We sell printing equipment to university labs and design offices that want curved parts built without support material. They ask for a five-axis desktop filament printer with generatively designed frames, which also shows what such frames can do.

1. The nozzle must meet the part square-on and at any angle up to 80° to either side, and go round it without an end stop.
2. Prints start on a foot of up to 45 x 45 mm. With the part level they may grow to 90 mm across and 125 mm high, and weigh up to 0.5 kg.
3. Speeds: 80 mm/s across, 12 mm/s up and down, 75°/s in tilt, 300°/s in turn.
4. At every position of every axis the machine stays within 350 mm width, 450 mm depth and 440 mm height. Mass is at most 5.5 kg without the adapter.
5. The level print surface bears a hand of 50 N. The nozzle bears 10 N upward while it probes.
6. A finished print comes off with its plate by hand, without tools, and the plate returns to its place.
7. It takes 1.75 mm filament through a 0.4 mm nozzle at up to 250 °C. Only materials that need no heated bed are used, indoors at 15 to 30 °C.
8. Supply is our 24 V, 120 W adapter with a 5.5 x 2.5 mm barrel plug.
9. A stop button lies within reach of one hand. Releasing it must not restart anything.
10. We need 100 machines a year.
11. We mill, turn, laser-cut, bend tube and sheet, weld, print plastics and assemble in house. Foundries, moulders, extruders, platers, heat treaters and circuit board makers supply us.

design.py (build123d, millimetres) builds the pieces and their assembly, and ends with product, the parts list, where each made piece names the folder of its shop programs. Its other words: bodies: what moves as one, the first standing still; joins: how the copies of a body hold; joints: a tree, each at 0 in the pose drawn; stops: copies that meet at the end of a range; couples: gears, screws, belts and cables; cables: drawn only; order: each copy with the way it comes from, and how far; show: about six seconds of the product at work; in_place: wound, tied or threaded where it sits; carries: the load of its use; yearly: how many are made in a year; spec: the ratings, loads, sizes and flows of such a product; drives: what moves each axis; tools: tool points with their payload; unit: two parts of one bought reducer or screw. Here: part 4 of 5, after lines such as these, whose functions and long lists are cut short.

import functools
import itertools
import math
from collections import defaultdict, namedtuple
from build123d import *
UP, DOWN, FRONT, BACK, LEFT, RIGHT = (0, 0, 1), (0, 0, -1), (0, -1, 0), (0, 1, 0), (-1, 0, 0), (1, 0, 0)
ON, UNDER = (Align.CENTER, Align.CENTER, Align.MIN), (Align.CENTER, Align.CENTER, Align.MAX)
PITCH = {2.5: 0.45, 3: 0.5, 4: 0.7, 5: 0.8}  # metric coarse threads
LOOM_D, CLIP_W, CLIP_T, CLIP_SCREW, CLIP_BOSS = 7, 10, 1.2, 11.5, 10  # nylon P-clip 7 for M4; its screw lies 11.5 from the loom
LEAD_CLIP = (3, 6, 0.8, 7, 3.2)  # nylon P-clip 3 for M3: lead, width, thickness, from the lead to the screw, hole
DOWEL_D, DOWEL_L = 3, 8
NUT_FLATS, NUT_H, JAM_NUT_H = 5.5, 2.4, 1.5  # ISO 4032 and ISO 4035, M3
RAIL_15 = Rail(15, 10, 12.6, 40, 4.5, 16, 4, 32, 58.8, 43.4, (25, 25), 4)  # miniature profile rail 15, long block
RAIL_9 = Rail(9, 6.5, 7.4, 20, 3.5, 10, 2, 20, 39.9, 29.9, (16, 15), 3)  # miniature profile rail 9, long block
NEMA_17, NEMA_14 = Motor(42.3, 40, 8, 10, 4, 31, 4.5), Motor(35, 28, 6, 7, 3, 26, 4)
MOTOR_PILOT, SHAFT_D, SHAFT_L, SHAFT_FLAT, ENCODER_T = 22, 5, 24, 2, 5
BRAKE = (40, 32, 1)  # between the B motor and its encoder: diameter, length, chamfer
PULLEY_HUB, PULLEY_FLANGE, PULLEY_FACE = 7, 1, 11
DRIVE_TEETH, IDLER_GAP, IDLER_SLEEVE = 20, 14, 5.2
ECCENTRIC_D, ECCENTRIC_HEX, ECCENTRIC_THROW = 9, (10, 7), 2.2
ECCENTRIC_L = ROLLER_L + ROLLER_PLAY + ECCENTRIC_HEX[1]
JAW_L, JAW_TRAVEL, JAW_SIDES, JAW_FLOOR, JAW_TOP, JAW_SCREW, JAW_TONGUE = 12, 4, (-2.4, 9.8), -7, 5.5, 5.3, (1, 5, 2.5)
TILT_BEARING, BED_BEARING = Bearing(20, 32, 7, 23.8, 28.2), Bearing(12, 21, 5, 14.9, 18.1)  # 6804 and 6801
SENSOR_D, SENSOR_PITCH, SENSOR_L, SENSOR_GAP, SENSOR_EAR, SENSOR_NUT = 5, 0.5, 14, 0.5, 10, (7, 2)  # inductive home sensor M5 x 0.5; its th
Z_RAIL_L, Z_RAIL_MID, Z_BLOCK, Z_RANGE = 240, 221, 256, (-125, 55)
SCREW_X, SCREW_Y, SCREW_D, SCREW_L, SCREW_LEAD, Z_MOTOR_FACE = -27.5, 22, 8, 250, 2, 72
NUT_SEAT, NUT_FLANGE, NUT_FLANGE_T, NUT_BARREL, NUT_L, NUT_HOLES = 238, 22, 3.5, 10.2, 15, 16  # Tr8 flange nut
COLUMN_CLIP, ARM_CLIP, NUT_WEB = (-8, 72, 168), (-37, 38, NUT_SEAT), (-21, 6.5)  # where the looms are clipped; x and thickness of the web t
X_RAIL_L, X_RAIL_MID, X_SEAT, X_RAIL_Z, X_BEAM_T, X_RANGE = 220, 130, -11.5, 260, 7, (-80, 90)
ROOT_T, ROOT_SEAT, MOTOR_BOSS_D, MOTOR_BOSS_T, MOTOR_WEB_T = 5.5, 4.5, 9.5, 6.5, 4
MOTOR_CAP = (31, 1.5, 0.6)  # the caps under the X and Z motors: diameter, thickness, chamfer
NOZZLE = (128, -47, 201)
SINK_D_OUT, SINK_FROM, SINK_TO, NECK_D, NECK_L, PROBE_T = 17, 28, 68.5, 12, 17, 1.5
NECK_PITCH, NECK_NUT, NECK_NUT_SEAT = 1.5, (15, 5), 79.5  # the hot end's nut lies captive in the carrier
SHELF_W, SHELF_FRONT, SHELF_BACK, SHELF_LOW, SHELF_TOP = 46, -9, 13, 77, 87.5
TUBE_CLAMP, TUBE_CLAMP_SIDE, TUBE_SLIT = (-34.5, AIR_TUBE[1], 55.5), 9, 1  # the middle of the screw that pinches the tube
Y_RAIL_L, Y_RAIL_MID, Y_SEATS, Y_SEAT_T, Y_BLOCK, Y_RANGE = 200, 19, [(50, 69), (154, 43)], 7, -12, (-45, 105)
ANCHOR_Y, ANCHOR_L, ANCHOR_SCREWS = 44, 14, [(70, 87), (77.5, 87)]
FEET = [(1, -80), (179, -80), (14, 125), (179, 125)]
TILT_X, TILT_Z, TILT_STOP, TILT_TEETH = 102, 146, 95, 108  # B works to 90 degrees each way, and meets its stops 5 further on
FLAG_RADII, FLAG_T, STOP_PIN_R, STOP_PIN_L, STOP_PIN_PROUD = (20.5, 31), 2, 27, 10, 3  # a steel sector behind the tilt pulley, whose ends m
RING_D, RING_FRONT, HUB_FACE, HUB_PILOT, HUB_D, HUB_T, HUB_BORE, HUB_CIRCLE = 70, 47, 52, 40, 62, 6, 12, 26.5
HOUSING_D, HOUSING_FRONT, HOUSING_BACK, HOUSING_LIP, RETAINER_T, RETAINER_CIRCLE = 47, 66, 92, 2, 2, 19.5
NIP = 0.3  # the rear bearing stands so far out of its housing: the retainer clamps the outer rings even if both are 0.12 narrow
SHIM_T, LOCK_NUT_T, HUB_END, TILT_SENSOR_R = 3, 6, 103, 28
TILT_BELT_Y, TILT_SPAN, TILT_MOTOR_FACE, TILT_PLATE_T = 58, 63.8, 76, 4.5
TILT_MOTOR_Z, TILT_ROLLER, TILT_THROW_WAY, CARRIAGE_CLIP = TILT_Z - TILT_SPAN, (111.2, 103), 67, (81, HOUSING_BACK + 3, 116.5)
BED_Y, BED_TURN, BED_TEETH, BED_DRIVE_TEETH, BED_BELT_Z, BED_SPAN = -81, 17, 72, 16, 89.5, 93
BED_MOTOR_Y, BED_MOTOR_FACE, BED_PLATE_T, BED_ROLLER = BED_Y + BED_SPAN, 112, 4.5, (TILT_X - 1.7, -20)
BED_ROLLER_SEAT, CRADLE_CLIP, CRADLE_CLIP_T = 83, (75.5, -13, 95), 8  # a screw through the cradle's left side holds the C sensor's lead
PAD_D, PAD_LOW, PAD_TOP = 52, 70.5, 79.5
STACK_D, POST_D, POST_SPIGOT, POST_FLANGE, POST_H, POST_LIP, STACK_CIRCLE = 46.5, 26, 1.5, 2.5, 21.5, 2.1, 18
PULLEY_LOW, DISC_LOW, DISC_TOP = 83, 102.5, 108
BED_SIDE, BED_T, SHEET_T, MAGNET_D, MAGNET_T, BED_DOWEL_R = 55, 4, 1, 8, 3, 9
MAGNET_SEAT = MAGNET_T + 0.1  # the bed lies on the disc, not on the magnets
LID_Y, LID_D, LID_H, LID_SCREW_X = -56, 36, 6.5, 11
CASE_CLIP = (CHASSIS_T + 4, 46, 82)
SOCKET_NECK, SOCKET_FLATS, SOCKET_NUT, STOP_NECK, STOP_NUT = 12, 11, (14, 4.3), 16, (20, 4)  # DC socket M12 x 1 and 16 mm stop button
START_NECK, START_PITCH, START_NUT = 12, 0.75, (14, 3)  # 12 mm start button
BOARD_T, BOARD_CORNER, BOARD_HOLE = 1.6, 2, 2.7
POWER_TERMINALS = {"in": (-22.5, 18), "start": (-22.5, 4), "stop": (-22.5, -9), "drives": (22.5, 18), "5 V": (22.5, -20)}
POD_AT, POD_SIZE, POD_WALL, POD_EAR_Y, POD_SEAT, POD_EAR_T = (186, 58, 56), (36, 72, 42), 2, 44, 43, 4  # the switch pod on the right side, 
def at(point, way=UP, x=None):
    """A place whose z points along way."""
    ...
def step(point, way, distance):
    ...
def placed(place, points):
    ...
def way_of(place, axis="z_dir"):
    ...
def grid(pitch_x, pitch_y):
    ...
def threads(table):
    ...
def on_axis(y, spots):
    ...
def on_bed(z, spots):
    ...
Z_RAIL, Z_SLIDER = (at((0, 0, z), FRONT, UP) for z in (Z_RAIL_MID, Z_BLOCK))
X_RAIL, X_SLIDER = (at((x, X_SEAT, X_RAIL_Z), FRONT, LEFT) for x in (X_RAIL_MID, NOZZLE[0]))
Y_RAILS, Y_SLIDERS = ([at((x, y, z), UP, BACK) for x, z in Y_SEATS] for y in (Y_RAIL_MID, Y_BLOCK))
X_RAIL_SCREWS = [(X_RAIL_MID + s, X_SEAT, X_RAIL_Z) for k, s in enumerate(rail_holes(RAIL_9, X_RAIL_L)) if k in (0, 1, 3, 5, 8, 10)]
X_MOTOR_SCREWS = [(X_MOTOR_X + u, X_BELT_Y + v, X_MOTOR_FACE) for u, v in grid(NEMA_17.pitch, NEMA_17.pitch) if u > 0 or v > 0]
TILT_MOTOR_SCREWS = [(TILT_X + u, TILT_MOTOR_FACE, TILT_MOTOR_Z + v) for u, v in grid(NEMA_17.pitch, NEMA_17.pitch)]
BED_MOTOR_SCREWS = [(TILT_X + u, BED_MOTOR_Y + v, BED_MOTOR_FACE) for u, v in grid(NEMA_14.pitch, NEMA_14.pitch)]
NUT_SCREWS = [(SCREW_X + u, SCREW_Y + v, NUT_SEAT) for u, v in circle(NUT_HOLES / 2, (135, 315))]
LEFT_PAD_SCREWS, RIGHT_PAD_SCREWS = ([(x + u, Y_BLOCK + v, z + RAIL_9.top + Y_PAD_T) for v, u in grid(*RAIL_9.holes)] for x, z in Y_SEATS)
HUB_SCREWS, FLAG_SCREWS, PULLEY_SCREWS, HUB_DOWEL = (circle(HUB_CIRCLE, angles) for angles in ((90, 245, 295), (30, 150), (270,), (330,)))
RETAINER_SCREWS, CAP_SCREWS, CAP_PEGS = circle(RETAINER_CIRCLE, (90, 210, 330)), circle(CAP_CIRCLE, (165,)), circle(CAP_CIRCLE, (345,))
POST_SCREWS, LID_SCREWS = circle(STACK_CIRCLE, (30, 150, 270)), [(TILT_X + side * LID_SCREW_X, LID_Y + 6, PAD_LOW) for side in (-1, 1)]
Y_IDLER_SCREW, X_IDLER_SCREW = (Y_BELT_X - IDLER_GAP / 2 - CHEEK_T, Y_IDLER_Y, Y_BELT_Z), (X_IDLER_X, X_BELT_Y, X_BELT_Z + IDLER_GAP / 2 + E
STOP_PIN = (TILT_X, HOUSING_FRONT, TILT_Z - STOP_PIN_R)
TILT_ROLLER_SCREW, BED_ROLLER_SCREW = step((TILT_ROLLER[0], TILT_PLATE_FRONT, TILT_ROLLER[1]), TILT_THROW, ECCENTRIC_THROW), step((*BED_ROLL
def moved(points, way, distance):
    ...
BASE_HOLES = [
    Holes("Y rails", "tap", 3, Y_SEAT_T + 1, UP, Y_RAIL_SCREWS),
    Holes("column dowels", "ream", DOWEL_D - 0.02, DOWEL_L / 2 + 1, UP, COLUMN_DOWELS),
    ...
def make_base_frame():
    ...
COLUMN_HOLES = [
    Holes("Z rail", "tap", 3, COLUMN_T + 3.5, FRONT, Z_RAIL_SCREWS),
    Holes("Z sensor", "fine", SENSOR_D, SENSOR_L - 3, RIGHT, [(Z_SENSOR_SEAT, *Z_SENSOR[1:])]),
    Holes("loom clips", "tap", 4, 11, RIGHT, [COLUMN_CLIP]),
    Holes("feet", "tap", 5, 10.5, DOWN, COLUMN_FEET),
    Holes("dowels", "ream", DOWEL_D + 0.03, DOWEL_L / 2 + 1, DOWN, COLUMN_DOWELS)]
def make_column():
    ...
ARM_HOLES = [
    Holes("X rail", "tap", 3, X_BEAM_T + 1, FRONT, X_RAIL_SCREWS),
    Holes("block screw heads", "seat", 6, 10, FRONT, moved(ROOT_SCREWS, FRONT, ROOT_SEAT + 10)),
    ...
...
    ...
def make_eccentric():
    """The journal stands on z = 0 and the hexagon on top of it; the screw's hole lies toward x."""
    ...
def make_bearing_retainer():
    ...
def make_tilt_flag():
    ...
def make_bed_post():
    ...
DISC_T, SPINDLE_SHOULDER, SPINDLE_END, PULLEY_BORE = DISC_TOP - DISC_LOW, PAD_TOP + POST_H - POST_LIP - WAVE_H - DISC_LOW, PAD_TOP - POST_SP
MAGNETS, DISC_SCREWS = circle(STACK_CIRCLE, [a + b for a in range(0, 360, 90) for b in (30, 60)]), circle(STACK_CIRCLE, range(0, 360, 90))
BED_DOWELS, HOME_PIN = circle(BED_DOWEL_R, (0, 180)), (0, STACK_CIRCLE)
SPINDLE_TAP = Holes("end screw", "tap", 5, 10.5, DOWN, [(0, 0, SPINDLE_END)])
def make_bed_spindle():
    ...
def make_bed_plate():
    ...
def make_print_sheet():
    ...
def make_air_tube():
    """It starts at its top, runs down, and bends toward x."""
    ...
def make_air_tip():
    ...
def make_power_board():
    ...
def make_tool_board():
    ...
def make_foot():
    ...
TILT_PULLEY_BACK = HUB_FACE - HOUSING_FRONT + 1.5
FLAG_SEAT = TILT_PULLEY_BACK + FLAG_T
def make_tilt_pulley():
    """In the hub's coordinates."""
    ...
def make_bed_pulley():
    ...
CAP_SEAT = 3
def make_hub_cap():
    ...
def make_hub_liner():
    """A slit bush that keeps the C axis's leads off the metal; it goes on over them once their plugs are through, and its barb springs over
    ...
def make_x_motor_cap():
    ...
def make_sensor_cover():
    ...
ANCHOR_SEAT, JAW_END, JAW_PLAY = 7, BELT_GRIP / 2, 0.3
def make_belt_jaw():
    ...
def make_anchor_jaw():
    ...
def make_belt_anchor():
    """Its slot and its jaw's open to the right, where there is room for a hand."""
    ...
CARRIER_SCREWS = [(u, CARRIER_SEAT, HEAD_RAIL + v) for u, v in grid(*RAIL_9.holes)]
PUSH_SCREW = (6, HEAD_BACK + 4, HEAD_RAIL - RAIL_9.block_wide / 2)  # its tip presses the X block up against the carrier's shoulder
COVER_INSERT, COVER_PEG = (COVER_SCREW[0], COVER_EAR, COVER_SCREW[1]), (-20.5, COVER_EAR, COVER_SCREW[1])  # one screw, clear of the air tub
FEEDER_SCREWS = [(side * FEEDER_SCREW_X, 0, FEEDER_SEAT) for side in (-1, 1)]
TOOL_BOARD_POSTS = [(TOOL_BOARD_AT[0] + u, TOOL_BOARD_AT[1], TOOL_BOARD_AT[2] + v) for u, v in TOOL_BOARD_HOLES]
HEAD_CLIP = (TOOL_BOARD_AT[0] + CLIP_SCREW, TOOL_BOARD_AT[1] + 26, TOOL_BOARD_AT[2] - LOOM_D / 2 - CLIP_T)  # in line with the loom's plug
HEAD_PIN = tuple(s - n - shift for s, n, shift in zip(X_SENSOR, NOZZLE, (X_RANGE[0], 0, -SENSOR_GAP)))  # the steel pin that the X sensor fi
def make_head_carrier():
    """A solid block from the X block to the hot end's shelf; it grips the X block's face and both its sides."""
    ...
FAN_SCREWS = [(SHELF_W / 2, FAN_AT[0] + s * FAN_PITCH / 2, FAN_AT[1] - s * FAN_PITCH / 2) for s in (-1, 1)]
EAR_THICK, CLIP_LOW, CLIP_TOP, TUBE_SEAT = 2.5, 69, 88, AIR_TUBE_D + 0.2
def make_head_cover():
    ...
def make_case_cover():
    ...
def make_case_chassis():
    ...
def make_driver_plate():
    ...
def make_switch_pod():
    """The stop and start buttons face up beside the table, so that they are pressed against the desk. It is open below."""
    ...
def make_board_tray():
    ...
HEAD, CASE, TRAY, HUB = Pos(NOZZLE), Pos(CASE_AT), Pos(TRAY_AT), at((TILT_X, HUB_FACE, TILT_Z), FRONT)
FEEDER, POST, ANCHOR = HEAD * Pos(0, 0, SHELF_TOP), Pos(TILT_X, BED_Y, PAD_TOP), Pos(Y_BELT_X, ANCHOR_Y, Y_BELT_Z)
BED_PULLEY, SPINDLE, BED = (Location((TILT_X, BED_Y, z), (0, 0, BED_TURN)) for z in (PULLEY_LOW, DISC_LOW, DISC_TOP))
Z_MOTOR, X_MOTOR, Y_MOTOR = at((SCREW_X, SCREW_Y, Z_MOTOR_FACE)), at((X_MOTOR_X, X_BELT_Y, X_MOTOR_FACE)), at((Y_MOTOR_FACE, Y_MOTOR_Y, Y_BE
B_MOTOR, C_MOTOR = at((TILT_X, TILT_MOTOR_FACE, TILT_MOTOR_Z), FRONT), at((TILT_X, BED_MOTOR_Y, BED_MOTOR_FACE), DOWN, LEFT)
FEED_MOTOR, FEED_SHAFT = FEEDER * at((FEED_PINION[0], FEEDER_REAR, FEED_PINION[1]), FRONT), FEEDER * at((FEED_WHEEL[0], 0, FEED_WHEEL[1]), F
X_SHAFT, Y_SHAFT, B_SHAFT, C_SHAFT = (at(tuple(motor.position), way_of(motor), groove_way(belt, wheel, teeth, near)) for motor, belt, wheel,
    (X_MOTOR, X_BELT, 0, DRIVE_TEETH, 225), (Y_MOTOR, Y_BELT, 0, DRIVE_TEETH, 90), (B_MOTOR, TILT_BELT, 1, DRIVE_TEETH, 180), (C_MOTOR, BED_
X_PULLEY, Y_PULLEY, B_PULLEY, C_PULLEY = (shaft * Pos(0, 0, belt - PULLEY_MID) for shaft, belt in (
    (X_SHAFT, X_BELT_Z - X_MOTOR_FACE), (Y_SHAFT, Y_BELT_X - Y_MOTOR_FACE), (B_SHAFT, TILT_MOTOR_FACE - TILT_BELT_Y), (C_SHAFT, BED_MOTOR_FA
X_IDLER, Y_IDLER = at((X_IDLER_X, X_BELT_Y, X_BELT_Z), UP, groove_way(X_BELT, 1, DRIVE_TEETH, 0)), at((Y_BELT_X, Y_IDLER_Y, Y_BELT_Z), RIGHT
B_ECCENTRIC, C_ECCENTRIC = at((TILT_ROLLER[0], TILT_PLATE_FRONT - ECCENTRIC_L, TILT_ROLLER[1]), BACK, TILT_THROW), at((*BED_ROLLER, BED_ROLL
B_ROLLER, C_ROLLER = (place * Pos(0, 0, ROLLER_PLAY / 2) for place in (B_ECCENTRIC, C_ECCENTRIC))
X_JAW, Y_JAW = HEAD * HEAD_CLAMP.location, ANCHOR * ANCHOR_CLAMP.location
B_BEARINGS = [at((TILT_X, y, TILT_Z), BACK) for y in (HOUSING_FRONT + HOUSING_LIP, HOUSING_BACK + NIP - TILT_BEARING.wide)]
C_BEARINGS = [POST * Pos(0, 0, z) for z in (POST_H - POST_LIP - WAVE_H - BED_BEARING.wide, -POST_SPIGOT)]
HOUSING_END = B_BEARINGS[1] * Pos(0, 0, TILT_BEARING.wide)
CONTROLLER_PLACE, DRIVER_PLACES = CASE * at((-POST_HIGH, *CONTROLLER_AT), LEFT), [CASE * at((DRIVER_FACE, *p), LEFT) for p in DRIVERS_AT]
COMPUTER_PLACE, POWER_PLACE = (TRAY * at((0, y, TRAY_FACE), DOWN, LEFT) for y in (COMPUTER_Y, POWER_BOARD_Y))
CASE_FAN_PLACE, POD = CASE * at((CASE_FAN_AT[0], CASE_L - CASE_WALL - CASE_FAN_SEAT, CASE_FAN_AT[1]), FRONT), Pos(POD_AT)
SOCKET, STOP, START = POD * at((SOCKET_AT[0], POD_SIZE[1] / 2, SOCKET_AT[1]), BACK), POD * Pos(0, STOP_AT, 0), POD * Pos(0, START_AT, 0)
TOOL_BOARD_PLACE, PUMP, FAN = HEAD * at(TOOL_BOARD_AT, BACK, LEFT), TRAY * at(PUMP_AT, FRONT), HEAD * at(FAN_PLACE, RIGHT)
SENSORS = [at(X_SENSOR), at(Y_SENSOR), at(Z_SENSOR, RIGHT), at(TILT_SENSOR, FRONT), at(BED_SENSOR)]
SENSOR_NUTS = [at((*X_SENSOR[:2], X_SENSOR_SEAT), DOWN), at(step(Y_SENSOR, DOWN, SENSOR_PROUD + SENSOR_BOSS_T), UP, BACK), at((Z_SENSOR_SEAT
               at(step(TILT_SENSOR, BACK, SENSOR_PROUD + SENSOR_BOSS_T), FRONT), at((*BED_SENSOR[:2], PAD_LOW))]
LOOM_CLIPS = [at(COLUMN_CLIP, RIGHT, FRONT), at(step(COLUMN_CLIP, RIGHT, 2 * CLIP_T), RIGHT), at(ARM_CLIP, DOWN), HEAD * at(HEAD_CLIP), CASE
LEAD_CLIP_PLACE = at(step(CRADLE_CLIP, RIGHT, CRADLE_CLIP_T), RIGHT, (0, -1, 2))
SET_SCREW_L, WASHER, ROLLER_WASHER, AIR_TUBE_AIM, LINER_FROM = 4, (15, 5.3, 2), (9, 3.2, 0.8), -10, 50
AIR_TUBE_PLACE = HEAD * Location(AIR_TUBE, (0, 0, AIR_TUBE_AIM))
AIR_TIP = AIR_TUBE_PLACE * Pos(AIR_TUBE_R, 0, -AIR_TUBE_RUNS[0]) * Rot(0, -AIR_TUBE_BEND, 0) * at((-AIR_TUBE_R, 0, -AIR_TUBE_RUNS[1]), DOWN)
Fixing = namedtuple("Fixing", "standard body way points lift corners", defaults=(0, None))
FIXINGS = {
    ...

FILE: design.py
    "Lead nut screw": Fixing("ISO4762 M3x8", "arm", DOWN, NUT_SCREWS, NUT_FLANGE_T),
    "X rail screw": Fixing("ISO4762 M3x8", "arm", FRONT, X_RAIL_SCREWS, RAIL_9.high - RAIL_9.sink),
    "X motor screw": Fixing("ISO10642 M3x10", "arm", UP, X_MOTOR_SCREWS, MOTOR_BOSS_T),
    "X idler screw": Fixing("ISO10642 M3x25", "arm", UP, [X_IDLER_SCREW]),
    "Carrier screw": Fixing("ISO7380 M3x6", "head", FRONT, placed(HEAD, CARRIER_SCREWS)),
    "Carrier insert": Fixing("INSERT M3x4", "head", FRONT, placed(HEAD, [COVER_INSERT])),
    "Head pin": Fixing("ISO2338 3x8", "head", DOWN, placed(HEAD, [HEAD_PIN]), -DOWEL_L),
    "Head cover screw": Fixing("ISO4762 M3x6", "head", FRONT, placed(HEAD, [COVER_INSERT]), EAR_THICK),
    "Push nut": Fixing("ISO4032 M3", "head", UP, placed(HEAD, [PUSH_SCREW]), -0.5 - NUT_H, RIGHT),
    "Push screw": Fixing("ISO4762 M3x8", "head", DOWN, placed(HEAD, [PUSH_SCREW]), 8),
    "Tube clamp screw": Fixing("ISO4762 M3x12", "head", FRONT, placed(HEAD, [TUBE_CLAMP]), TUBE_CLAMP_SIDE / 2),
    "Tube clamp nut": Fixing("ISO4032 M3", "head", BACK, placed(HEAD, [TUBE_CLAMP]), TUBE_CLAMP_SIDE / 2, UP),
    "Feeder screw": Fixing("ISO4762 M3x10", "head", DOWN, placed(HEAD, FEEDER_SCREWS)),
    "Fan screw": Fixing("TAPPING 2.2x6.5", "head", RIGHT, placed(HEAD, FAN_SCREWS)),
    "Tool board screw": Fixing("TAPPING 2.2x6.5", "head", BACK, placed(HEAD, TOOL_BOARD_POSTS), BOARD_T),
    "Carriage screw": Fixing("ISO10642 M3x8", "carriage", UP, LEFT_PAD_SCREWS),
    "Right block screw": Fixing("ISO7380 M3x8", "carriage", UP, RIGHT_PAD_SCREWS),
    "Stop pin": Fixing(f"ISO2338 3x{STOP_PIN_L}", "carriage", FRONT, [STOP_PIN], STOP_PIN_PROUD - STOP_PIN_L),
    "Anchor screw": Fixing("ISO4762 M3x12", "carriage", FRONT, [(x, ANCHOR_Y, z) for x, z in ANCHOR_SCREWS], ANCHOR_SEAT),
    "Retainer screw": Fixing("ISO7380 M3x8", "carriage", BACK, on_axis(HOUSING_BACK, RETAINER_SCREWS), NIP + RETAINER_T),
    "B motor screw": Fixing("ISO10642 M3x8", "carriage", FRONT, TILT_MOTOR_SCREWS, TILT_PLATE_T),
    "B roller screw": Fixing("ISO4762 M3x25", "carriage", FRONT, [TILT_ROLLER_SCREW], ECCENTRIC_L + ROLLER_WASHER[2]),
    "Hub dowel": Fixing("ISO2338 3x8", "cradle", FRONT, on_axis(HUB_FACE, HUB_DOWEL), -DOWEL_L / 2),
    "Hub screw": Fixing("ISO10642 M3x10", "cradle", FRONT, on_axis(RING_FRONT, HUB_SCREWS)),
    "Tilt pulley screw": Fixing("ISO10642 M3x10", "cradle", BACK, on_axis(HUB_FACE, PULLEY_SCREWS), -FLAG_SEAT),
    "Flag screw": Fixing("ISO10642 M3x12", "cradle", BACK, on_axis(HUB_FACE, FLAG_SCREWS), -TILT_PULLEY_BACK),
    "Hub cap screw": Fixing("ISO4762 M3x8", "cradle", FRONT, on_axis(HUB_FACE - HUB_NOSE, CAP_SCREWS), CAP_SEAT),
    "Post screw": Fixing("ISO10642 M3x8", "cradle", UP, on_bed(PAD_TOP, POST_SCREWS), POST_FLANGE),
    "C motor screw": Fixing("ISO10642 M3x8", "cradle", DOWN, BED_MOTOR_SCREWS, BED_PLATE_T),
    "C roller screw": Fixing("ISO4762 M3x25", "cradle", UP, [BED_ROLLER_SCREW], ECCENTRIC_L),
    "Sensor cover screw": Fixing("ISO7380 M3x8", "cradle", DOWN, LID_SCREWS, CAP_SEAT),
    "Lead clip screw": Fixing("ISO4762 M3x14", "cradle", LEFT, [CRADLE_CLIP]),
    "Lead clip nut": Fixing("ISO4032 M3", "cradle", RIGHT, [CRADLE_CLIP], CRADLE_CLIP_T + 2 * LEAD_CLIP[2]),
    "Spindle screw": Fixing("ISO7380 M5x12", "bed", DOWN, on_bed(PAD_TOP - POST_SPIGOT, [(0, 0)]), WASHER[2]),
    "Bed pulley insert": Fixing("INSERT M3x4", "bed", UP, placed(SPINDLE, DISC_SCREWS)),
    "Bed pulley screw": Fixing("ISO10642 M3x10", "bed", UP, placed(SPINDLE, DISC_SCREWS), DISC_T),
    "Home pin": Fixing("ISO2338 3x8", "bed", DOWN, placed(BED_PULLEY, [HOME_PIN]), -DOWEL_L),
    "Spindle magnet": Fixing("MAGNET 8x3", "bed", UP, placed(BED, MAGNETS), -MAGNET_SEAT),
    "Bed magnet": Fixing("MAGNET 8x3", "bed", DOWN, placed(BED, MAGNETS), -MAGNET_SEAT),
    "Bed dowel": Fixing("ISO2338 3x8", "bed", UP, placed(BED, BED_DOWELS), 1.5 - DOWEL_L),
    "X jaw insert": Fixing("INSERT M3x4", "head", RIGHT, placed(X_JAW, [(JAW_END, JAW_SCREW)])),
    "X draw screw": Fixing("ISO4762 M3x30", "head", LEFT, placed(X_JAW, [(-JAW_END, JAW_SCREW)])),
    "Y jaw insert": Fixing("INSERT M3x4", "carriage", FRONT, placed(Y_JAW, [(JAW_END, JAW_SCREW)])),
    "Y draw screw": Fixing("ISO4762 M3x30", "carriage", BACK, placed(Y_JAW, [(-JAW_END, JAW_SCREW)])),
    "Column clip screw": Fixing("ISO7380 M4x10", "frame", RIGHT, [COLUMN_CLIP], 4 * CLIP_T),
    "Arm clip screw": Fixing("ISO7380 M4x8", "arm", DOWN, [ARM_CLIP], 2 * CLIP_T),
    "Head clip insert": Fixing("INSERT M4x6", "head", UP, placed(HEAD, [HEAD_CLIP])),
    "Head clip screw": Fixing("ISO7380 M4x8", "head", UP, placed(HEAD, [HEAD_CLIP]), 2 * CLIP_T),
    "Case clip insert": Fixing("INSERT M4x6", "frame", RIGHT, placed(CASE, [CASE_CLIP])),
    "Case clip screw": Fixing("ISO7380 M4x8", "frame", RIGHT, placed(CASE, [CASE_CLIP]), 2 * CLIP_T),
    "Carriage clip screw": Fixing("ISO7380 M4x8", "carriage", BACK, [CARRIAGE_CLIP], 2 * CLIP_T),
    **{f"{axis} set screw": Fixing(f"ISO4026 M3x{SET_SCREW_L}", f"{axis} rotor", way_of(pulley, "x_dir"), placed(pulley, [(SHAFT_FLAT, 0, PULLEY_HUB / 2)]), SET_SCREW_L)
       for axis, pulley in zip("XYBC", (X_PULLEY, Y_PULLEY, B_PULLEY, C_PULLEY))}}


def fitted(name):
    standard, _, way, points, lift, corners = FIXINGS[name]
    return [Plane(step(p, way, lift), x_dir=corners, z_dir=way).location * make_standard(standard) for p in points]


if __name__ == "__main__":
    motor, shaft, pulley, idler, sensor, foot = make_motor(NEMA_17), make_motor_shaft(NEMA_17), make_drive_pulley(DRIVE_TEETH), make_idler(), make_sensor(), make_foot()
    rail, slider, wipers, driver = make_rail(RAIL_9, Y_RAIL_L), make_rail_block(RAIL_9), make_block_wipers(RAIL_9), make_driver()
    idler_sleeve, sensor_nut = make_ring(IDLER_SLEEVE, 3.1, IDLER_GAP, Align.CENTER), make_nut(SENSOR_D, *SENSOR_NUT)
    roller, eccentric, motor_cap, jam_nut, clip = make_roller(), make_eccentric(), make_x_motor_cap(), make_m3_nut(JAM_NUT_H), make_p_clip(LOOM_D, CLIP_W, CLIP_T, CLIP_SCREW, 4.4)
    b_outer, c_outer = (make_ring(b.outside, b.inner_ring + 0.5, b.wide) for b in (TILT_BEARING, BED_BEARING))
    b_inner, c_inner = (make_ring(b.inner_ring, b.bore, b.wide) for b in (TILT_BEARING, BED_BEARING))
    assembly = Compound(children=[
        Location() * make_base_frame(),  # Base frame-1
        Location() * make_column(),  # Column-1
        *[Pos(x, y, 0) * foot for x, y in FEET],  # Foot
        Z_RAIL * make_rail(RAIL_15, Z_RAIL_L),  # Z rail-1
        Z_SLIDER * make_rail_block(RAIL_15),  # Z block-1
        Z_SLIDER * make_block_wipers(RAIL_15),  # Z wipers-1
        Z_MOTOR * make_motor(NEMA_17, SCREW_D),  # Z motor-1
        Z_MOTOR * Pos(0, 0, -NEMA_17.long - MOTOR_CAP[1]) * motor_cap,  # Z motor cap-1
        Z_MOTOR * make_lead_screw(),  # Lead screw-1
        Pos(SCREW_X, SCREW_Y, NUT_SEAT) * make_lead_nut(),  # Lead nut-1
        Location() * make_arm(),  # Arm-1
        X_RAIL * make_rail(RAIL_9, X_RAIL_L),  # X rail-1
        X_SLIDER * slider,  # X block-1
        X_SLIDER * wipers,  # X wipers-1
        X_MOTOR * motor,  # X motor-1
        X_MOTOR * Pos(0, 0, -NEMA_17.long - MOTOR_CAP[1]) * motor_cap,  # X motor cap-1
        X_SHAFT * shaft,  # X shaft-1
        X_PULLEY * pulley,  # X pulley-1
        X_IDLER * idler,  # X idler-1
        X_IDLER * idler_sleeve,  # X idler sleeve-1
        X_BELT.place * make_belt(X_BELT),  # X belt-1
        HEAD * make_head_carrier(),  # Head carrier-1
        HEAD * make_head_cover(),  # Head cover-1
        HEAD * make_heat_sink(),  # Heat sink-1
        HEAD * make_heater(),  # Heater-1
        HEAD * make_nozzle_collar(),  # Nozzle collar-1
        HEAD * make_nozzle(),  # Nozzle-1
        HEAD * Pos(0, 0, NECK_NUT_SEAT + NECK_NUT[1]) * make_nut(NECK_D, *NECK_NUT),  # Hot end nut-1
        HEAD * Pos(0, 0, SINK_TO) * make_ring(SINK_D_OUT, NECK_D + 0.2, PROBE_T),  # Probe ring-1
        HEAD * Pos(0, 0, LINER_FROM) * make_ring(3.95, 2, SHELF_TOP - LINER_FROM),  # Filament liner-1
        AIR_TUBE_PLACE * make_air_tube(),  # Air tube-1
        AIR_TIP * make_air_tip(),  # Air tip-1
        FAN * make_fan(),  # Fan-1
        FEEDER * make_feeder_housing(),  # Feeder housing-1
        FEEDER * make_feeder_screws(),  # Feeder fittings-1
        FEED_MOTOR * make_feeder_motor(),  # Feeder motor-1
        FEED_MOTOR * make_feeder_pinion(),  # Feeder pinion-1
        FEED_SHAFT * make_feeder_wheel(),  # Feeder wheel-1
        TOOL_BOARD_PLACE * make_tool_board(),  # Tool board-1
        *[place * rail for place in Y_RAILS],  # Y rail
        *[place * slider for place in Y_SLIDERS],  # Y block
        *[place * wipers for place in Y_SLIDERS],  # Y wipers
        Y_MOTOR * motor,  # Y motor-1
        Y_SHAFT * shaft,  # Y shaft-1
        Y_PULLEY * pulley,  # Y pulley-1
        Y_IDLER * idler,  # Y idler-1
        Y_IDLER * idler_sleeve,  # Y idler sleeve-1
        Y_BELT.place * make_belt(Y_BELT),  # Y belt-1
        Location() * make_y_carriage(),  # Y carriage-1
        ANCHOR * make_belt_anchor(),  # Belt anchor-1
        X_JAW * make_belt_jaw(),  # Belt jaw-1
        Y_JAW * make_anchor_jaw(),  # Anchor jaw-1
        *[place * at((JAW_END, JAW_SCREW, 0), RIGHT, UP) * jam_nut for place in (X_JAW, Y_JAW)],  # Jam nut
        *[place * roller for place in (B_ROLLER, C_ROLLER)],  # Roller
        *[place * eccentric for place in (B_ECCENTRIC, C_ECCENTRIC)],  # Eccentric
        *[place * b_outer for place in B_BEARINGS],  # B bearing outer
        *[place * b_inner for place in B_BEARINGS],  # B bearing inner
        B_BEARINGS[0] * Pos(0, 0, TILT_BEARING.wide) * make_tilt_spacer(),  # Tilt spacer-1
        B_BEARINGS[0] * Pos(0, 0, TILT_BEARING.wide + PRELOAD / 2) * make_hub_sleeve(),  # Hub sleeve-1
        at((TILT_X, HOUSING_BACK + NIP, TILT_Z), FRONT) * make_bearing_retainer(),  # Bearing retainer-1
        HOUSING_END * make_hub_washer(),  # Hub washer-1
        HOUSING_END * Pos(0, 0, SHIM_T) * make_lock_nut(),  # Hub nut-1

        B_MOTOR * motor,  # B motor-1
        B_MOTOR * Pos(0, 0, -NEMA_17.long - BRAKE[1]) * make_slug(*BRAKE),  # B brake-1
        B_MOTOR * Pos(0, 0, -NEMA_17.long - BRAKE[1]) * make_encoder(NEMA_17),  # B encoder-1
        B_SHAFT * shaft,  # B shaft-1
        B_PULLEY * pulley,  # B pulley-1
        B_ECCENTRIC * Pos(ECCENTRIC_THROW, 0, -ROLLER_WASHER[2]) * make_ring(*ROLLER_WASHER),  # Roller washer-1
        TILT_BELT.place * make_belt(TILT_BELT),  # B belt-1
        HUB * make_tilt_hub(),  # Tilt hub-1
        HUB * make_tilt_pulley(),  # Tilt pulley-1
        HUB * at((0, 0, FLAG_SEAT), DOWN, LEFT) * make_tilt_flag(),  # Tilt flag-1
        HUB * make_hub_liner(),  # Hub liner-1
        HUB * Pos(0, 0, HUB_NOSE) * make_hub_cap(),  # Hub cap-1
        Location() * make_cradle(),  # Cradle-1
        POST * make_bed_post(),  # Bed post-1
        *[place * c_outer for place in C_BEARINGS],  # C bearing outer
        *[place * c_inner for place in C_BEARINGS],  # C bearing inner
        C_BEARINGS[1] * Pos(0, 0, BED_BEARING.wide) * make_bed_spacer(),  # Bed spacer-1
        C_BEARINGS[0] * Pos(0, 0, BED_BEARING.wide) * make_wave_washer(),  # Wave washer-1
        C_BEARINGS[1] * Pos(0, 0, BED_BEARING.wide) * make_spindle_sleeve(),  # Spindle sleeve-1
        C_BEARINGS[1] * Pos(0, 0, -WASHER[2]) * make_ring(*WASHER),  # Spindle washer-1
        C_MOTOR * make_motor(NEMA_14, socket=False),  # C motor-1
        C_MOTOR * Pos(0, 0, -NEMA_14.long) * make_encoder(NEMA_14, socket=False),  # C encoder-1
        C_SHAFT * make_motor_shaft(NEMA_14),  # C shaft-1
        C_PULLEY * make_drive_pulley(BED_DRIVE_TEETH),  # C pulley-1
        BED_BELT.place * make_belt(BED_BELT),  # C belt-1
        Pos(TILT_X, LID_Y, PAD_LOW) * make_sensor_cover(),  # Sensor cover-1
        SPINDLE * make_bed_spindle(),  # Bed spindle-1
        BED_PULLEY * make_bed_pulley(),  # Bed pulley-1
        BED * make_bed_plate(),  # Bed plate-1
        BED * Pos(0, 0, BED_T) * make_print_sheet(),  # Print sheet-1
        *[place * sensor for place in SENSORS],  # Home sensor
        *[place * sensor_nut for place in SENSOR_NUTS],  # Sensor nut
        CASE * make_case_chassis(),  # Case chassis-1
        CASE * make_case_cover(),  # Case cover-1
        CONTROLLER_PLACE * make_controller(),  # Controller-1
        *[place * driver for place in DRIVER_PLACES],  # Closed-loop driver
        CASE * make_driver_plate(),  # Driver plate-1
        CASE_FAN_PLACE * make_case_fan(),  # Case fan-1
        POD * make_switch_pod(),  # Switch pod-1
        SOCKET * make_socket(),  # DC socket-1
        SOCKET * Rot(0, 0, 30) * make_socket_nut(),  # DC socket nut-1
        SOCKET * make_socket_contacts(),  # DC socket contacts-1
        STOP * make_stop_button(),  # Stop button-1
        STOP * Pos(0, 0, -POD_WALL) * make_ring(STOP_NUT[0], STOP_NECK, STOP_NUT[1], UNDER),  # Stop button nut-1
        STOP * make_stop_contacts(),  # Stop contacts-1
        START * make_start_button(),  # Start button-1
        START * Pos(0, 0, -POD_WALL) * make_nut(START_NECK, *START_NUT),  # Start button nut-1
        TRAY * make_board_tray(),  # Board tray-1
        COMPUTER_PLACE * make_computer(),  # Computer-1
        POWER_PLACE * make_power_board(),  # Power board-1
        PUMP * make_pump(),  # Air pump-1
        *[place * clip for place in LOOM_CLIPS],  # Loom clip
        LEAD_CLIP_PLACE * make_p_clip(*LEAD_CLIP),  # Lead clip-1
        *[copy for copy in fitted("Foot screw")],  # Foot screw
        *[copy for copy in fitted("Column dowel")],  # Column dowel
        *[copy for copy in fitted("Column screw")],  # Column screw
        *[copy for copy in fitted("Z rail screw")],  # Z rail screw
        *[copy for copy in fitted("Y rail screw")],  # Y rail screw
        *[copy for copy in fitted("Z motor screw")],  # Z motor screw
        *[copy for copy in fitted("Y motor screw")],  # Y motor screw
        *[copy for copy in fitted("Y idler screw")],  # Y idler screw
        *[copy for copy in fitted("Tray screw")],  # Tray screw
        *[copy for copy in fitted("Tray board screw")],  # Tray board screw
        *[copy for copy in fitted("Chassis screw")],  # Chassis screw
        *[copy for copy in fitted("Chassis insert")],  # Chassis insert
        *[copy for copy in fitted("Controller screw")],  # Controller screw
        *[copy for copy in fitted("Driver screw")],  # Driver screw
        *[copy for copy in fitted("Driver plate screw")],  # Driver plate screw
        *[copy for copy in fitted("Case fan screw")],  # Case fan screw
        *[copy for copy in fitted("Case fan nut")],  # Case fan nut
        *[copy for copy in fitted("Pod screw")],  # Pod screw
        *[copy for copy in fitted("Case insert")],  # Case insert
        *[copy for copy in fitted("Case front screw")],  # Case front screw
        *[copy for copy in fitted("Case rear screw")],  # Case rear screw
        *[copy for copy in fitted("Arm screw")],  # Arm screw
        *[copy for copy in fitted("Lead nut screw")],  # Lead nut screw
        *[copy for copy in fitted("X rail screw")],  # X rail screw
        *[copy for copy in fitted("X motor screw")],  # X motor screw
        *[copy for copy in fitted("X idler screw")],  # X idler screw
        *[copy for copy in fitted("Carrier screw")],  # Carrier screw
        *[copy for copy in fitted("Carrier insert")],  # Carrier insert
        *[copy for copy in fitted("Head pin")],  # Head pin
        *[copy for copy in fitted("Head cover screw")],  # Head cover screw
        *[copy for copy in fitted("Push nut")],  # Push nut
        *[copy for copy in fitted("Push screw")],  # Push screw
        *[copy for copy in fitted("Tube clamp screw")],  # Tube clamp screw
        *[copy for copy in fitted("Tube clamp nut")],  # Tube clamp nut
        *[copy for copy in fitted("Feeder screw")],  # Feeder screw
        *[copy for copy in fitted("Fan screw")],  # Fan screw
        *[copy for copy in fitted("Tool board screw")],  # Tool board screw
        *[copy for copy in fitted("Carriage screw")],  # Carriage screw
        *[copy for copy in fitted("Right block screw")],  # Right block screw
        *[copy for copy in fitted("Stop pin")],  # Stop pin
        *[copy for copy in fitted("Anchor screw")],  # Anchor screw
        *[copy for copy in fitted("Retainer screw")],  # Retainer screw
        *[copy for copy in fitted("B motor screw")],  # B motor screw
        *[copy for copy in fitted("B roller screw")],  # B roller screw
        *[copy for copy in fitted("Hub dowel")],  # Hub dowel
        *[copy for copy in fitted("Hub screw")],  # Hub screw
        *[copy for copy in fitted("Tilt pulley screw")],  # Tilt pulley screw
        *[copy for copy in fitted("Flag screw")],  # Flag screw
        *[copy for copy in fitted("Hub cap screw")],  # Hub cap screw
        *[copy for copy in fitted("Post screw")],  # Post screw
        *[copy for copy in fitted("C motor screw")],  # C motor screw
        *[copy for copy in fitted("C roller screw")],  # C roller screw
        *[copy for copy in fitted("Sensor cover screw")],  # Sensor cover screw
        *[copy for copy in fitted("Lead clip screw")],  # Lead clip screw
        *[copy for copy in fitted("Lead clip nut")],  # Lead clip nut
        *[copy for copy in fitted("Spindle screw")],  # Spindle screw
        *[copy for copy in fitted("Bed pulley insert")],  # Bed pulley insert
        *[copy for copy in fitted("Bed pulley screw")],  # Bed pulley screw
        *[copy for copy in fitted("Home pin")],  # Home pin
        *[copy for copy in fitted("Spindle magnet")],  # Spindle magnet
        *[copy for copy in fitted("Bed magnet")],  # Bed magnet
        *[copy for copy in fitted("Bed dowel")],  # Bed dowel
        *[copy for copy in fitted("X jaw insert")],  # X jaw insert
        *[copy for copy in fitted("X draw screw")],  # X draw screw
        *[copy for copy in fitted("Y jaw insert")],  # Y jaw insert
        *[copy for copy in fitted("Y draw screw")],  # Y draw screw
        *[copy for copy in fitted("Column clip screw")],  # Column clip screw
        *[copy for copy in fitted("Arm clip screw")],  # Arm clip screw
        *[copy for copy in fitted("Head clip insert")],  # Head clip insert
        *[copy for copy in fitted("Head clip screw")],  # Head clip screw
        *[copy for copy in fitted("Case clip insert")],  # Case clip insert
        *[copy for copy in fitted("Case clip screw")],  # Case clip screw
        *[copy for copy in fitted("Carriage clip screw")],  # Carriage clip screw
        *[copy for copy in fitted("X set screw")],  # X set screw
        *[copy for copy in fitted("Y set screw")],  # Y set screw
        *[copy for copy in fitted("B set screw")],  # B set screw
        *[copy for copy in fitted("C set screw")],  # C set screw
    ])


# ---------------------------------------------------------------- cables
def cable(d, colour, leaves, arrives, sheath="rubber", **runs):
    """A cable through points on the bodies named, with the ways in which it leaves its first plug and arrives at its last."""
    stops = [(name, point) for name, points in runs.items() for point in points]
    legs = [(Vector(b) - Vector(a)).normalized() for (_, a), (_, b) in itertools.pairwise(stops)]
    ways = [Vector(leaves), *(a + b for a, b in itertools.pairwise(legs)), Vector(arrives)]
    return {"d": d, "finish": f"{colour} {sheath}", "through": [[name, point, tuple(way.normalized())] for (name, point), way in zip(stops, ways)]}


def leads(d, colours, apart, leaves, arrives, sheath="rubber", **runs):
    """Single wires side by side, each one shifted from the last by apart."""
    shifts = [k - (len(colours.split()) - 1) / 2 for k in range(len(colours.split()))]
    return [cable(d, colour, leaves, arrives, sheath, **{name: [step(p, apart, shift) for p in points] for name, points in runs.items()}) for colour, shift in zip(colours.split(), shifts)]


def pair(d, colours, starts, ends, apart, leaves, arrives, *way):
    """Two wires on the frame, each from its own terminal to its own terminal."""
    return [cable(d, colour, leaves, arrives, frame=[start, *moved(way, apart, shift), end]) for colour, start, end, shift in zip(colours.split(), starts, ends, (-0.5, 0.5))]


def terminal(name):
    """The two mouths of a terminal on the power board, the front one first."""
    u, v = POWER_TERMINALS[name]
    return placed(POWER_PLACE, [(u + math.copysign(4.6, u), v + s, BOARD_T + 4.4) for s in (-2.54, 2.54)])


def in_clip(k, sense):
    """The straight run through a clip, along its y or against it."""
    return placed(LOOM_CLIPS[k], [(-CLIP_SCREW, sense * s, LOOM_D / 2 + CLIP_T) for s in (-9, -4, 4, 9)])


# The looms are loose wires in braided sleeves; between its two clips each is long enough for its axes' whole travel.
# A springy nylon rod in the head loom, and one beside the X sensor's lead, keep them standing in an arch, clear of the table at every X and Z
# The air hose is tied along the head loom, and the X sensor's lead to its rod and to the arm; the ties are no pieces
UP_THE_COLUMN = [(-15, 81, 107), (-3, 78, 129), *in_clip(1, 1)]
HEAD_ARCH, ONTO_THE_HEAD = [(-4, 69, 212), (-4, 89, 246), (7, 113, 276), (34, 129, 299), (72, 126, 311)], [(103, 101, 309), (118, 66, 302), *in_clip(3, -1)]
MOTOR_LOOP, ONTO_THE_MOTOR = [(-3, 89, 191), (-3, 125, 221)], [(-7, 128, 242), (-16, 117, 258), (-25, 98, 261), (-46, 57, 235), *in_clip(2, 1)]  # the X motor's loom loops out to the rear, so that it bends gently at every Z
SENSOR_ARCH, ONTO_THE_ARM = [(1, 70, 206), (10, 88, 232)], [(32, 86, 252), (44, 54, 256), (43, 17, 251.5)]
OFF_THE_CASE = [(-11, 68, 80), (2, 70, 84), (10, 77, 91), *in_clip(4, 1), (5, 129, 140), (13, 136, 158)]
ONTO_THE_CARRIAGE = [(30, 133, 170), (48, 123, 169), (68, 106, 146), *in_clip(5, -1)]  # the table's loom arches between two slanted clips, so that it bends gently at every Y
DOWN_TO_B, UP_TO_THE_HUB = [*ONTO_THE_CARRIAGE[:-1], (96, 102, 116)], [*ONTO_THE_CARRIAGE, (104, 102, 115), (112, 108, 119)]
IN_LEAD_CLIP = placed(LEAD_CLIP_PLACE, [(-LEAD_CLIP[3], s, LEAD_CLIP[0] / 2 + LEAD_CLIP[2]) for s in (-3, 3)])
CABLES = [
    cable(LOOM_D, "black", FRONT, FRONT, frame=[(-20, 107, 104), (-19.5, 88, 110), (-14, 79, 123), *in_clip(0, -1), *MOTOR_LOOP],  # X motor
          arm=[*ONTO_THE_MOTOR, (-41.5, -3, 233.5)]),
    cable(2.5, "black", FRONT, UP, frame=[(-17.5, 95, 102), *UP_THE_COLUMN, *SENSOR_ARCH], arm=[*ONTO_THE_ARM, (42.5, 0.5, 247.5), (40, -7, 256)]),  # X home sensor
    cable(2, "black", UP, FRONT, "plastic", frame=[*in_clip(1, 1), *moved(SENSOR_ARCH, RIGHT, 2)], arm=moved(ONTO_THE_ARM, RIGHT, 2)),  # its rod
    cable(LOOM_D, "black", FRONT, FRONT, frame=[(-20, 119, 97), (-19, 91, 98), *UP_THE_COLUMN, *HEAD_ARCH], head=[*ONTO_THE_HEAD, (121, 3.5, 298)]),  # head loom
    cable(3, "black", UP, FRONT, "plastic", frame=[*in_clip(1, 1), *HEAD_ARCH], head=ONTO_THE_HEAD),  # its rod
    cable(4, "black", FRONT, DOWN, frame=[(85, 31, 44), (66, 14, 44), (42, 24, 48), (32, 46, 58), (24, 56, 94), (9, 70, 168), *moved(HEAD_ARCH, (1, -1, 0), 4)],  # air hose
          head=[(101, 105, 308), (113, 66, 301), (110, 36, 299), (98, -2, 305), (101, -30, 312), (100, -42, 297)]),
    cable(2.5, "black", FRONT, RIGHT, frame=[(-16, 91, 102), (-11, 78, 111), (-2, 77, 122), (4, 54, 150), (9, 32, 205), (-2, 17, 260), (-8, 13, 306), (1.5, 12.5, 318)]),  # Z home sensor
    cable(3.5, "black", (0, -1, 0.6), FRONT, frame=[(-17.5, 93, 34), (-12, 78, 52), (4, 68, 52), (6, 61, 36), (-18, 58, 28), (-27.5, 43, 35.5)]),  # Z motor
    cable(3.5, "black", (-0.3, 1, 0), DOWN, frame=[(-15.6, 165, 107), (-18, 185, 102), (3, 191.5, 97), (17, 174, 97), (12.5, 160, 78)]),  # Y motor
    cable(2.5, "black", (0, -0.4, -1), UP, frame=[(-17, 163, 33), (-14, 156, 24), (4, 151.5, 22.5), (30, 150, 25), (75, 136, 24), (130, 104, 17), (144.5, 94, 30.5)]),  # Y home sensor
    cable(LOOM_D, "black", RIGHT, (1, 0, -1), frame=OFF_THE_CASE, carriage=ONTO_THE_CARRIAGE),  # the sleeve round the next seven
    cable(3, "black", (0.5, 0, 1), DOWN, frame=[(-33.6, 95, 55.5), (-22, 86, 69), *OFF_THE_CASE], carriage=[*DOWN_TO_B, (101, 110, 109), (102, 112.5, 102)]),  # B motor
    cable(2.4, "black", (0.5, 0, 1), DOWN, frame=[(-33.6, 101, 55.5), (-21, 89, 73), *OFF_THE_CASE], carriage=[*DOWN_TO_B, (100, 115, 110.5), (102, 140, 109.5), (102, 150.5, 101.5)]),  # B encoder
    cable(1.8, "black", (-1, -0.5, -1), DOWN, frame=[(-15.6, 153, 107), (-17.5, 148, 98), (-14, 122, 86), (-14, 95, 82), *OFF_THE_CASE],  # B brake, in the middle of the other six
          carriage=[*DOWN_TO_B, (96.5, 115, 111.5), (97, 128, 101.5)]),
    cable(2.4, "black", (-0.5, -1, 0), FRONT, frame=[(-15.6, 105, 107), (-19, 86, 96), *OFF_THE_CASE],  # B home sensor
          carriage=[*UP_TO_THE_HUB, (124, 106, 144), (127, 94, 159), (126.3, 79, 160)]),
    cable(2.4, "red", (0.5, 0, 1), FRONT, frame=[(-33.6, 139, 55.5), (-21, 122, 68), (-19, 92, 76), *OFF_THE_CASE], carriage=[*UP_TO_THE_HUB, (112, 112, 133), (104, 102, 144)],  # C motor
          cradle=[(104, 66, 144), (103, 54, 144), (94, 43.5, 140.5), (85, 37, 135), (86, 33, 122), (94, 35, 114), (102, 38, 125), (102, 29.5, 136.5)]),
    cable(2.4, "yellow", (0.5, 0, 1), FRONT, frame=[(-33.6, 145, 55.5), (-21, 126, 71), (-19, 94, 79), *OFF_THE_CASE], carriage=[*UP_TO_THE_HUB, (113, 113, 135), (103, 102, 147.5)],  # C encoder
          cradle=[(103, 66, 147.5), (102, 54, 147), (93, 43.5, 143), (84, 35, 138), (88, 31.5, 125), (97, 34, 119), (105, 37, 131), (102, 28, 142.5)]),
    cable(2.4, "black", (-0.5, -1, 0), (0, -1, 0), frame=[(-15.6, 117, 107), (-19, 90, 92), *OFF_THE_CASE], carriage=[*UP_TO_THE_HUB, (110, 112, 134), (100, 102, 145)],  # C home sensor
          cradle=[(100, 66, 145), (100, 53.5, 144.5), (95, 42.5, 138.5), (88, 38, 128), (85, 33, 110), (85.5, 10, 98.5), *IN_LEAD_CLIP, (89.5, -30.5, 85), (98.5, -40, 75), (102, -46.5, 67.5), (102, -55, 66.2)]),
    *leads(0.9, "brown blue black", (1, 0, 0), FRONT, UP, cradle=[(102, -55, 66.2), (102, -60, 65.5), (102, -63, 68.5)]),  # its three wires, out of their sleeve
    *pair(2, "black red", [(190, 75.5, 24), (190, 75.5, 28)], terminal("in"), (0, 1.5, 1.5), FRONT, LEFT, (184, 62, 22), (168, 56, 19), (130, 24, 18)),  # socket to power board
    *pair(1.4, "green green", [(183.5, 69, 33), (188.5, 69, 33)], terminal("start"), (1.2, 0, -1.2), DOWN, LEFT, (181, 62, 17), (166, 50, 15), (128, 10, 16)),  # start button
    *pair(1.4, "red red", [(181.6, 33.3, 22), (190.4, 33.3, 22)], terminal("stop"), (1.2, 0, -1.2), DOWN, LEFT, (176, 31, 12), (160, 24, 12), (126, -6, 16)),  # stop button to the relays' coils
    *pair(1.4, "blue blue", [(181.6, 46.7, 22), (190.4, 46.7, 22)], [(-17, 148, 33), (-17, 150, 33)], (0, 1.2, -1), DOWN, UP,  # its second contact to the controller
          (176, 52, 11), (150, 80, 12), (96, 134, 22), (60, 146, 25), (2, 150, 24.5), (-11, 149.5, 25)),
    *pair(2, "black red", terminal("drives"), [(-13, 180, 89), (-13, 180, 94)], (-1.8, 0, 1.5), LEFT, FRONT,  # drive rail to controller
          (23, 24, 16), (26, 90, 17), (31, 140, 24), (16, 186, 34), (9, 189.5, 72), (-3, 189.5, 89)),
    *leads(1.6, "black red", (0, 1.3, 1.3), FRONT, (-0.5, 0, -1), frame=[(-16, 170, 84), (-20, 140, 80), (-25, 117, 67), (-33.6, 115.5, 55.5)]),  # drive rail to B driver
    *leads(1.6, "black red", (0, 1.3, 1.3), FRONT, (-0.5, 0, -1), frame=[(-16, 170, 78), (-22, 160, 70), (-33.6, 159.5, 55.5)]),  # drive rail to C driver
    cable(2, "white", LEFT, (-0.5, 0, -1), frame=[(-15.6, 129, 107), (-22, 120, 96), (-21, 111, 74), (-33.6, 108, 55.5)]),  # CAN to B driver
    cable(2, "white", UP, DOWN, frame=[(-33.6, 111, 55.5), (-30, 120, 65), (-30, 145, 64), (-33.6, 154, 55.5)]),  # CAN to C driver
    *leads(1, "black red", (0, 0.8, 0.8), UP, BACK, frame=[(-21.5, 190, 63), (-21, 180, 70), (-22, 150, 84), (-22, 128, 88), (-22, 138, 100), (-21, 154, 96), (-16, 170, 91)]),  # drive rail to case fan, with a loop for taking the cover off
    *pair(1.6, "red black", terminal("5 V"), [(35.5, 38, 13.9), (35.5, 43, 13.9)], (-1.4, 0, -1.2), LEFT, (0.3, 0.3, 1), (20, -15, 13), (23, 22, 9)),  # 5 V to computer
    cable(4, "black", BACK, UP, frame=[(60, 139.5, 18.4), (49, 154, 18), (30, 147, 19), (30, 109, 21), (24, 77, 35), (14, 71, 43), (-3, 71, 49), (-10.6, 72.5, 62)]),  # USB to controller
    *leads(1.4, "black red", (0, 1.1, 1.1), BACK, UP, frame=[(85, 89, 44), (78, 108, 40), (35, 105, 44), (23, 137, 27), (12, 144, 25), (2, 144, 24.5), (-12, 141, 25), (-17, 135, 33)]),  # air pump
    *leads(1.2, "red yellow orange black", (1.5, 0, 0), BACK, FRONT, head=[(131, 3.5, 306), (132, 10, 318), (129, -4, 326), (127, -16, 326)]),  # feeder motor
    *leads(1.6, "red red", (1.7, 0, 0), BACK, (0.2, -0.6, -1), "PTFE",  # heater
          head=[(132, 3.5, 290), (142, 9, 294), (140, -12, 295), (122, -22, 296), (113, -30.5, 294), (111.5, -32.6, 285), (111.5, -34, 275), (115, -37.5, 262), (123, -37.2, 248), (127, -37, 238), (128, -39, 226)]),
    *leads(1, "black black", (1.1, 0, 0), BACK, (0.2, -0.6, -1), "PTFE",  # thermistor
          head=[(110, 3.5, 290), (102, 8, 293), (105, -18, 295), (107.5, -30.5, 294), (108.3, -32.6, 286), (108.3, -34, 275), (112, -39.5, 261), (120.3, -39, 248), (123.5, -38, 238), (125, -39, 226)]),
    *leads(1, "black red", (0, 0, 1.1), BACK, DOWN, head=[(107.5, 3.5, 298), (101, 6, 300), (103.5, -12.5, 298), (140, -31, 296), (148, -33, 278.5), (147, -38, 269)]),  # fan
    *leads(1, "orange yellow", (0.8, 0.8, 0), BACK, LEFT, head=[(108, 3.5, 309.5), (101, 7, 309), (106, -12, 301), (137, -27, 298), (145, -32.5, 287), (143.5, -32.5, 277), (143.5, -40.5, 270.5), (136, -44, 270.2)]),  # probe
]


# ---------------------------------------------------------------- the product
def copies(*names):
    """A name stands for all its copies, or for the one that it numbers."""
    count = lambda name: len(FIXINGS[name].points) if name in FIXINGS else {"Foot": len(FEET), "Y rail": 2, "Y block": 2, "Y wipers": 2, "Closed-loop driver": 2}.get(name, 1 + ("bearing " in name))
    return [copy for name in names for copy in ([name] if name[-2] == "-" else [f"{name}-{k + 1}" for k in range(count(name))])]


def body(name, *pieces):
    return copies(*pieces, *(fixing for fixing in FIXINGS if FIXINGS[fixing].body == name))


def put(way, travel, *names):
    return {"put": copies(*names), "from": way, "travel": travel}


def fix(name):
    fixing = FIXINGS[name]
    return put(fixing.way, float(fixing.standard.partition("x")[2] or NUT_H) + 6, name)


def fix_rail(axis, covered, way):
    """The open screws of a rail first; then its blocks are pushed off the others."""
    screws, last = fix(f"{axis} rail screw"), [f"{axis} rail screw-{k}" for k in covered]
    aside = dict.fromkeys(copies(f"{axis} block", f"{axis} wipers"), step((0, 0, 0), way, 50))
    return {**screws, "put": [copy for copy in screws["put"] if copy not in last]}, {**screws, "put": last, "aside": aside}


def group(name, first, *steps):
    return {"group": name, "steps": [{"put": copies(first)}, *steps]}


def bring(name, way, travel):
    return {"put": [f"@{name}"], "from": way, "travel": travel}


def made(folder, material, finish, **more):
    return {"folder": folder, "material": material, "finish": finish, **more}


def unit(name, material, finish, grams, *thread_list, **more):
    return {"bought": name, "material": material, "finish": finish, "grams": grams, **({"threads": list(thread_list)} if thread_list else {}), **more}


def thread(male, d, pitch, start, end):
    return {"male": male, "d": d, "pitch": pitch, "from": start, "to": end}


def tapped(spots, z, deep):
    return [thread(False, 3, PITCH[3], (*p, z), (*p, z - deep)) for p in spots]


def rail_unit(axis, rail, length, load, per_metre, block_grams):
    name = f"miniature profile rail MGN{rail.wide}H with long carriage, {length} long, {load} kN"
    return {f"{axis} rail": unit(name, "bearing steel", "ground steel", round(per_metre * length / 1000)),
            f"{axis} block": unit(name, "bearing steel", "ground steel", block_grams, *tapped(grid(*rail.holes), rail.top, rail.deep)),
            f"{axis} wipers": unit(name, "acetal (POM)", "black plastic", 2)}


def motor_unit(axis, name, motor, grams, finish, teeth):
    return {f"{axis} motor": unit(name, "laminated steel", finish, grams, *tapped(grid(motor.pitch, motor.pitch), 0, motor.deep)),
            f"{axis} shaft": unit(name, "stainless steel 303", "ground steel", 4),
            f"{axis} pulley": unit(f"timing pulley GT2, {teeth} teeth, 10 mm belt, bore 5", "aluminium 6061", "aluminium", teeth * 0.35,
                                   thread(False, 3, PITCH[3], (SHAFT_D / 2, 0, PULLEY_HUB / 2), (pulley_hub(teeth) / 2, 0, PULLEY_HUB / 2)))}


def belt_unit(belt, ends):
    length = round(belt_length(belt.wheels))
    return unit(f"timing belt round-tooth 2 mm, 10 wide, {ends}, {length} long", "rubber", "#34302f rubber", round(length * 0.0125, 1), flexible=True)


def hinge(name, on, moves, place, **more):
    return {"name": name, "type": "hinge", "on": on, "moves": moves, "at": tuple(place.position), "axis": way_of(place), **more}


def slide(name, on, moves, place, way, travel, **more):
    return {"name": name, "type": "slide", "on": on, "moves": moves, "at": tuple(place.position), "axis": way, "range": travel, **more}


CASTING, BAR, GREY, BLUE, BLACK = "aluminium A356", "aluminium 6061-T6", "#b9bec0 plastic", "#0f55c8 plastic", "black plastic"
STEPPER = "hybrid stepper motor NEMA 17 x 40, D shaft 5, JST socket, 0.42 N m, 1.7 A"
B_STEPPER, C_STEPPER = f"{STEPPER}, with spring-applied brake 24 V 6 W, 0.5 N m, and 14-bit magnetic encoder", "hybrid stepper motor NEMA 14 x 28, D shaft 5, flying leads with JST PH plugs, 0.12 N m, 0.8 A, with 14-bit magnetic encoder"
SCREW_STEPPER, HOT_END = f"lead screw stepper motor 17 x 40, Tr8 x 2, cut to {SCREW_L}", "hot end 24 V 40 W with thermistor, self-limiting heater, nozzle 0.4"
FEEDER_UNIT, IDLER_UNIT = "filament feeder 1.75 with 50:10 gearbox and NEMA 14 round stepper motor, 0.1 N m, 1 A", "idler pulley GT2, 20 teeth, 10 mm belt, ball bearings, bore 3"
SOCKET_UNIT, STOP_UNIT = "DC barrel socket, panel 5.5 x 2.5, M12, 24 V 5 A", "emergency stop button 16 mm, 30 mm head, twist release, 2 NC, solder tabs"
START_UNIT = "panel push button 12 mm, momentary, flush, 1 NO, 2 A"
PULLEY_TURN = math.degrees(1 / DRIVE_R)  # degrees of a drive pulley to one mm of belt
ONTO_BED = {"X": TILT_X - NOZZLE[0], "Y": NOZZLE[1] - BED_Y, "Z": DISC_TOP + BED_T + SHEET_T - NOZZLE[2]}  # brings the nozzle to the middle of the bed

product = {
    "name": "Five-axis desktop filament printer with generatively designed frames",
    "yearly": 100,
    "pieces": {
        "Base frame": made("base_frame", CASTING, "aluminium", threads=threads(BASE_HOLES)),
        "Column": made("column", CASTING, "aluminium", threads=threads(COLUMN_HOLES)),
        "Arm": made("arm", CASTING, "aluminium", threads=threads(ARM_HOLES)),
        "Y carriage": made("y_carriage", CASTING, "aluminium", threads=threads(CARRIAGE_HOLES)),
        "Cradle": made("cradle", CASTING, "aluminium", threads=threads(CRADLE_HOLES)),
        "Tilt hub": made("tilt_hub", BAR, "aluminium", threads=[thread(True, TILT_BEARING.bore, 1, (0, 0, HUB_FACE - HUB_END), (0, 0, HUB_THREAD)), *threads(HUB_HOLES)]),
        "Tilt spacer": made("tilt_spacer", BAR, "aluminium"),
        "Hub sleeve": made("hub_sleeve", BAR, "aluminium"),
        "Hub washer": made("hub_washer", BAR, "aluminium"),
        "Eccentric": made("eccentric", BAR, "aluminium"),
        "Roller": made("roller", "acetal (POM)", "#8d9294 plastic"),
        "Bearing retainer": made("bearing_retainer", "stainless steel 304", "stainless steel"),
        "Tilt flag": made("tilt_flag", "stainless steel 304", "stainless steel"),
        "Bed post": made("bed_post", BAR, "aluminium"),
        "Bed spacer": made("bed_spacer", BAR, "aluminium"),
        "Spindle sleeve": made("spindle_sleeve", BAR, "aluminium"),
        "Bed spindle": made("bed_spindle", BAR, "aluminium", threads=threads([SPINDLE_TAP])),
        "Bed plate": made("bed_plate", BAR, "aluminium"),
        "Print sheet": made("print_sheet", "PC", "#4a4238 plastic"),
        "Air tube": made("air_tube", "brass C260", "brass"),
        "Air tip": made("air_tip", "brass C360", "brass"),
        "Foot": made("foot", "PETG", "#9da5a4 plastic"),
        "Tilt pulley": made("tilt_pulley", "PA12", "#6f777c plastic"),
        "Bed pulley": made("bed_pulley", "PA12", "#0b3aa8 plastic"),
        "Belt anchor": made("belt_anchor", "PA12", BLUE),
        "Belt jaw": made("belt_jaw", "PA12", BLUE),
        "Anchor jaw": made("anchor_jaw", "PA12", BLUE),
        "X motor cap": made("x_motor_cap", "PA12", BLUE),
        "Z motor cap": made("x_motor_cap", "PA12", BLACK),
        "Hub liner": made("hub_liner", "PA12", GREY),
        "Head carrier": made("head_carrier", "PA12", BLUE),
        "Head cover": made("head_cover", "PA12", GREY),
        "Hub cap": made("hub_cap", "PA12", GREY),
        "Sensor cover": made("sensor_cover", "PA12", BLACK),
        "Case chassis": made("case_chassis", "PA12", GREY),
        "Case cover": made("case_cover", "PA12", GREY),
        "Driver plate": made("driver_plate", "PA12", GREY),
        "Switch pod": made("switch_pod", "PA12", BLACK),
        "Board tray": made("board_tray", "PA12", GREY),
        "Power board": made("power_board", "FR4", "green"),
        "Tool board": made("tool_board", "FR4", "red"),
        **rail_unit("Z", RAIL_15, Z_RAIL_L, 6.37, 1060, 90), **rail_unit("X", RAIL_9, X_RAIL_L, 2.55, 380, 24), **rail_unit("Y", RAIL_9, Y_RAIL_L, 2.55, 380, 24),
        "Z motor": unit(SCREW_STEPPER, "laminated steel", "black paint", 274, *tapped(grid(NEMA_17.pitch, NEMA_17.pitch), 0, NEMA_17.deep)),
        "Lead screw": unit(SCREW_STEPPER, "stainless steel 304", "blackened steel", 83, thread(True, SCREW_D, SCREW_LEAD, (0, 0, 6), (0, 0, SCREW_L))),
        "Lead nut": unit(SCREW_STEPPER, "acetal (POM)", BLACK, 3, thread(False, SCREW_D, SCREW_LEAD, (0, 0, -NUT_FLANGE_T - 1.5), (0, 0, NUT_L - NUT_FLANGE_T - 1.5))),
        **motor_unit("X", STEPPER, NEMA_17, 275, "#4b4947 paint", DRIVE_TEETH), **motor_unit("Y", STEPPER, NEMA_17, 276, "black paint", DRIVE_TEETH),
        **motor_unit("B", B_STEPPER, NEMA_17, 276, "black paint", DRIVE_TEETH), **motor_unit("C", C_STEPPER, NEMA_14, 135, "black paint", BED_DRIVE_TEETH),
        "B brake": unit(B_STEPPER, "mild steel S235", "black paint", 160),
        "B encoder": unit(B_STEPPER, "ABS", BLACK, 12), "C encoder": unit(C_STEPPER, "ABS", BLACK, 9),
        **{f"{axis} idler": unit(IDLER_UNIT, "aluminium 6061", "aluminium", 5) for axis in "XY"},
        **{f"{axis} idler sleeve": unit(IDLER_UNIT, "bearing steel", "steel", 2) for axis in "XY"},
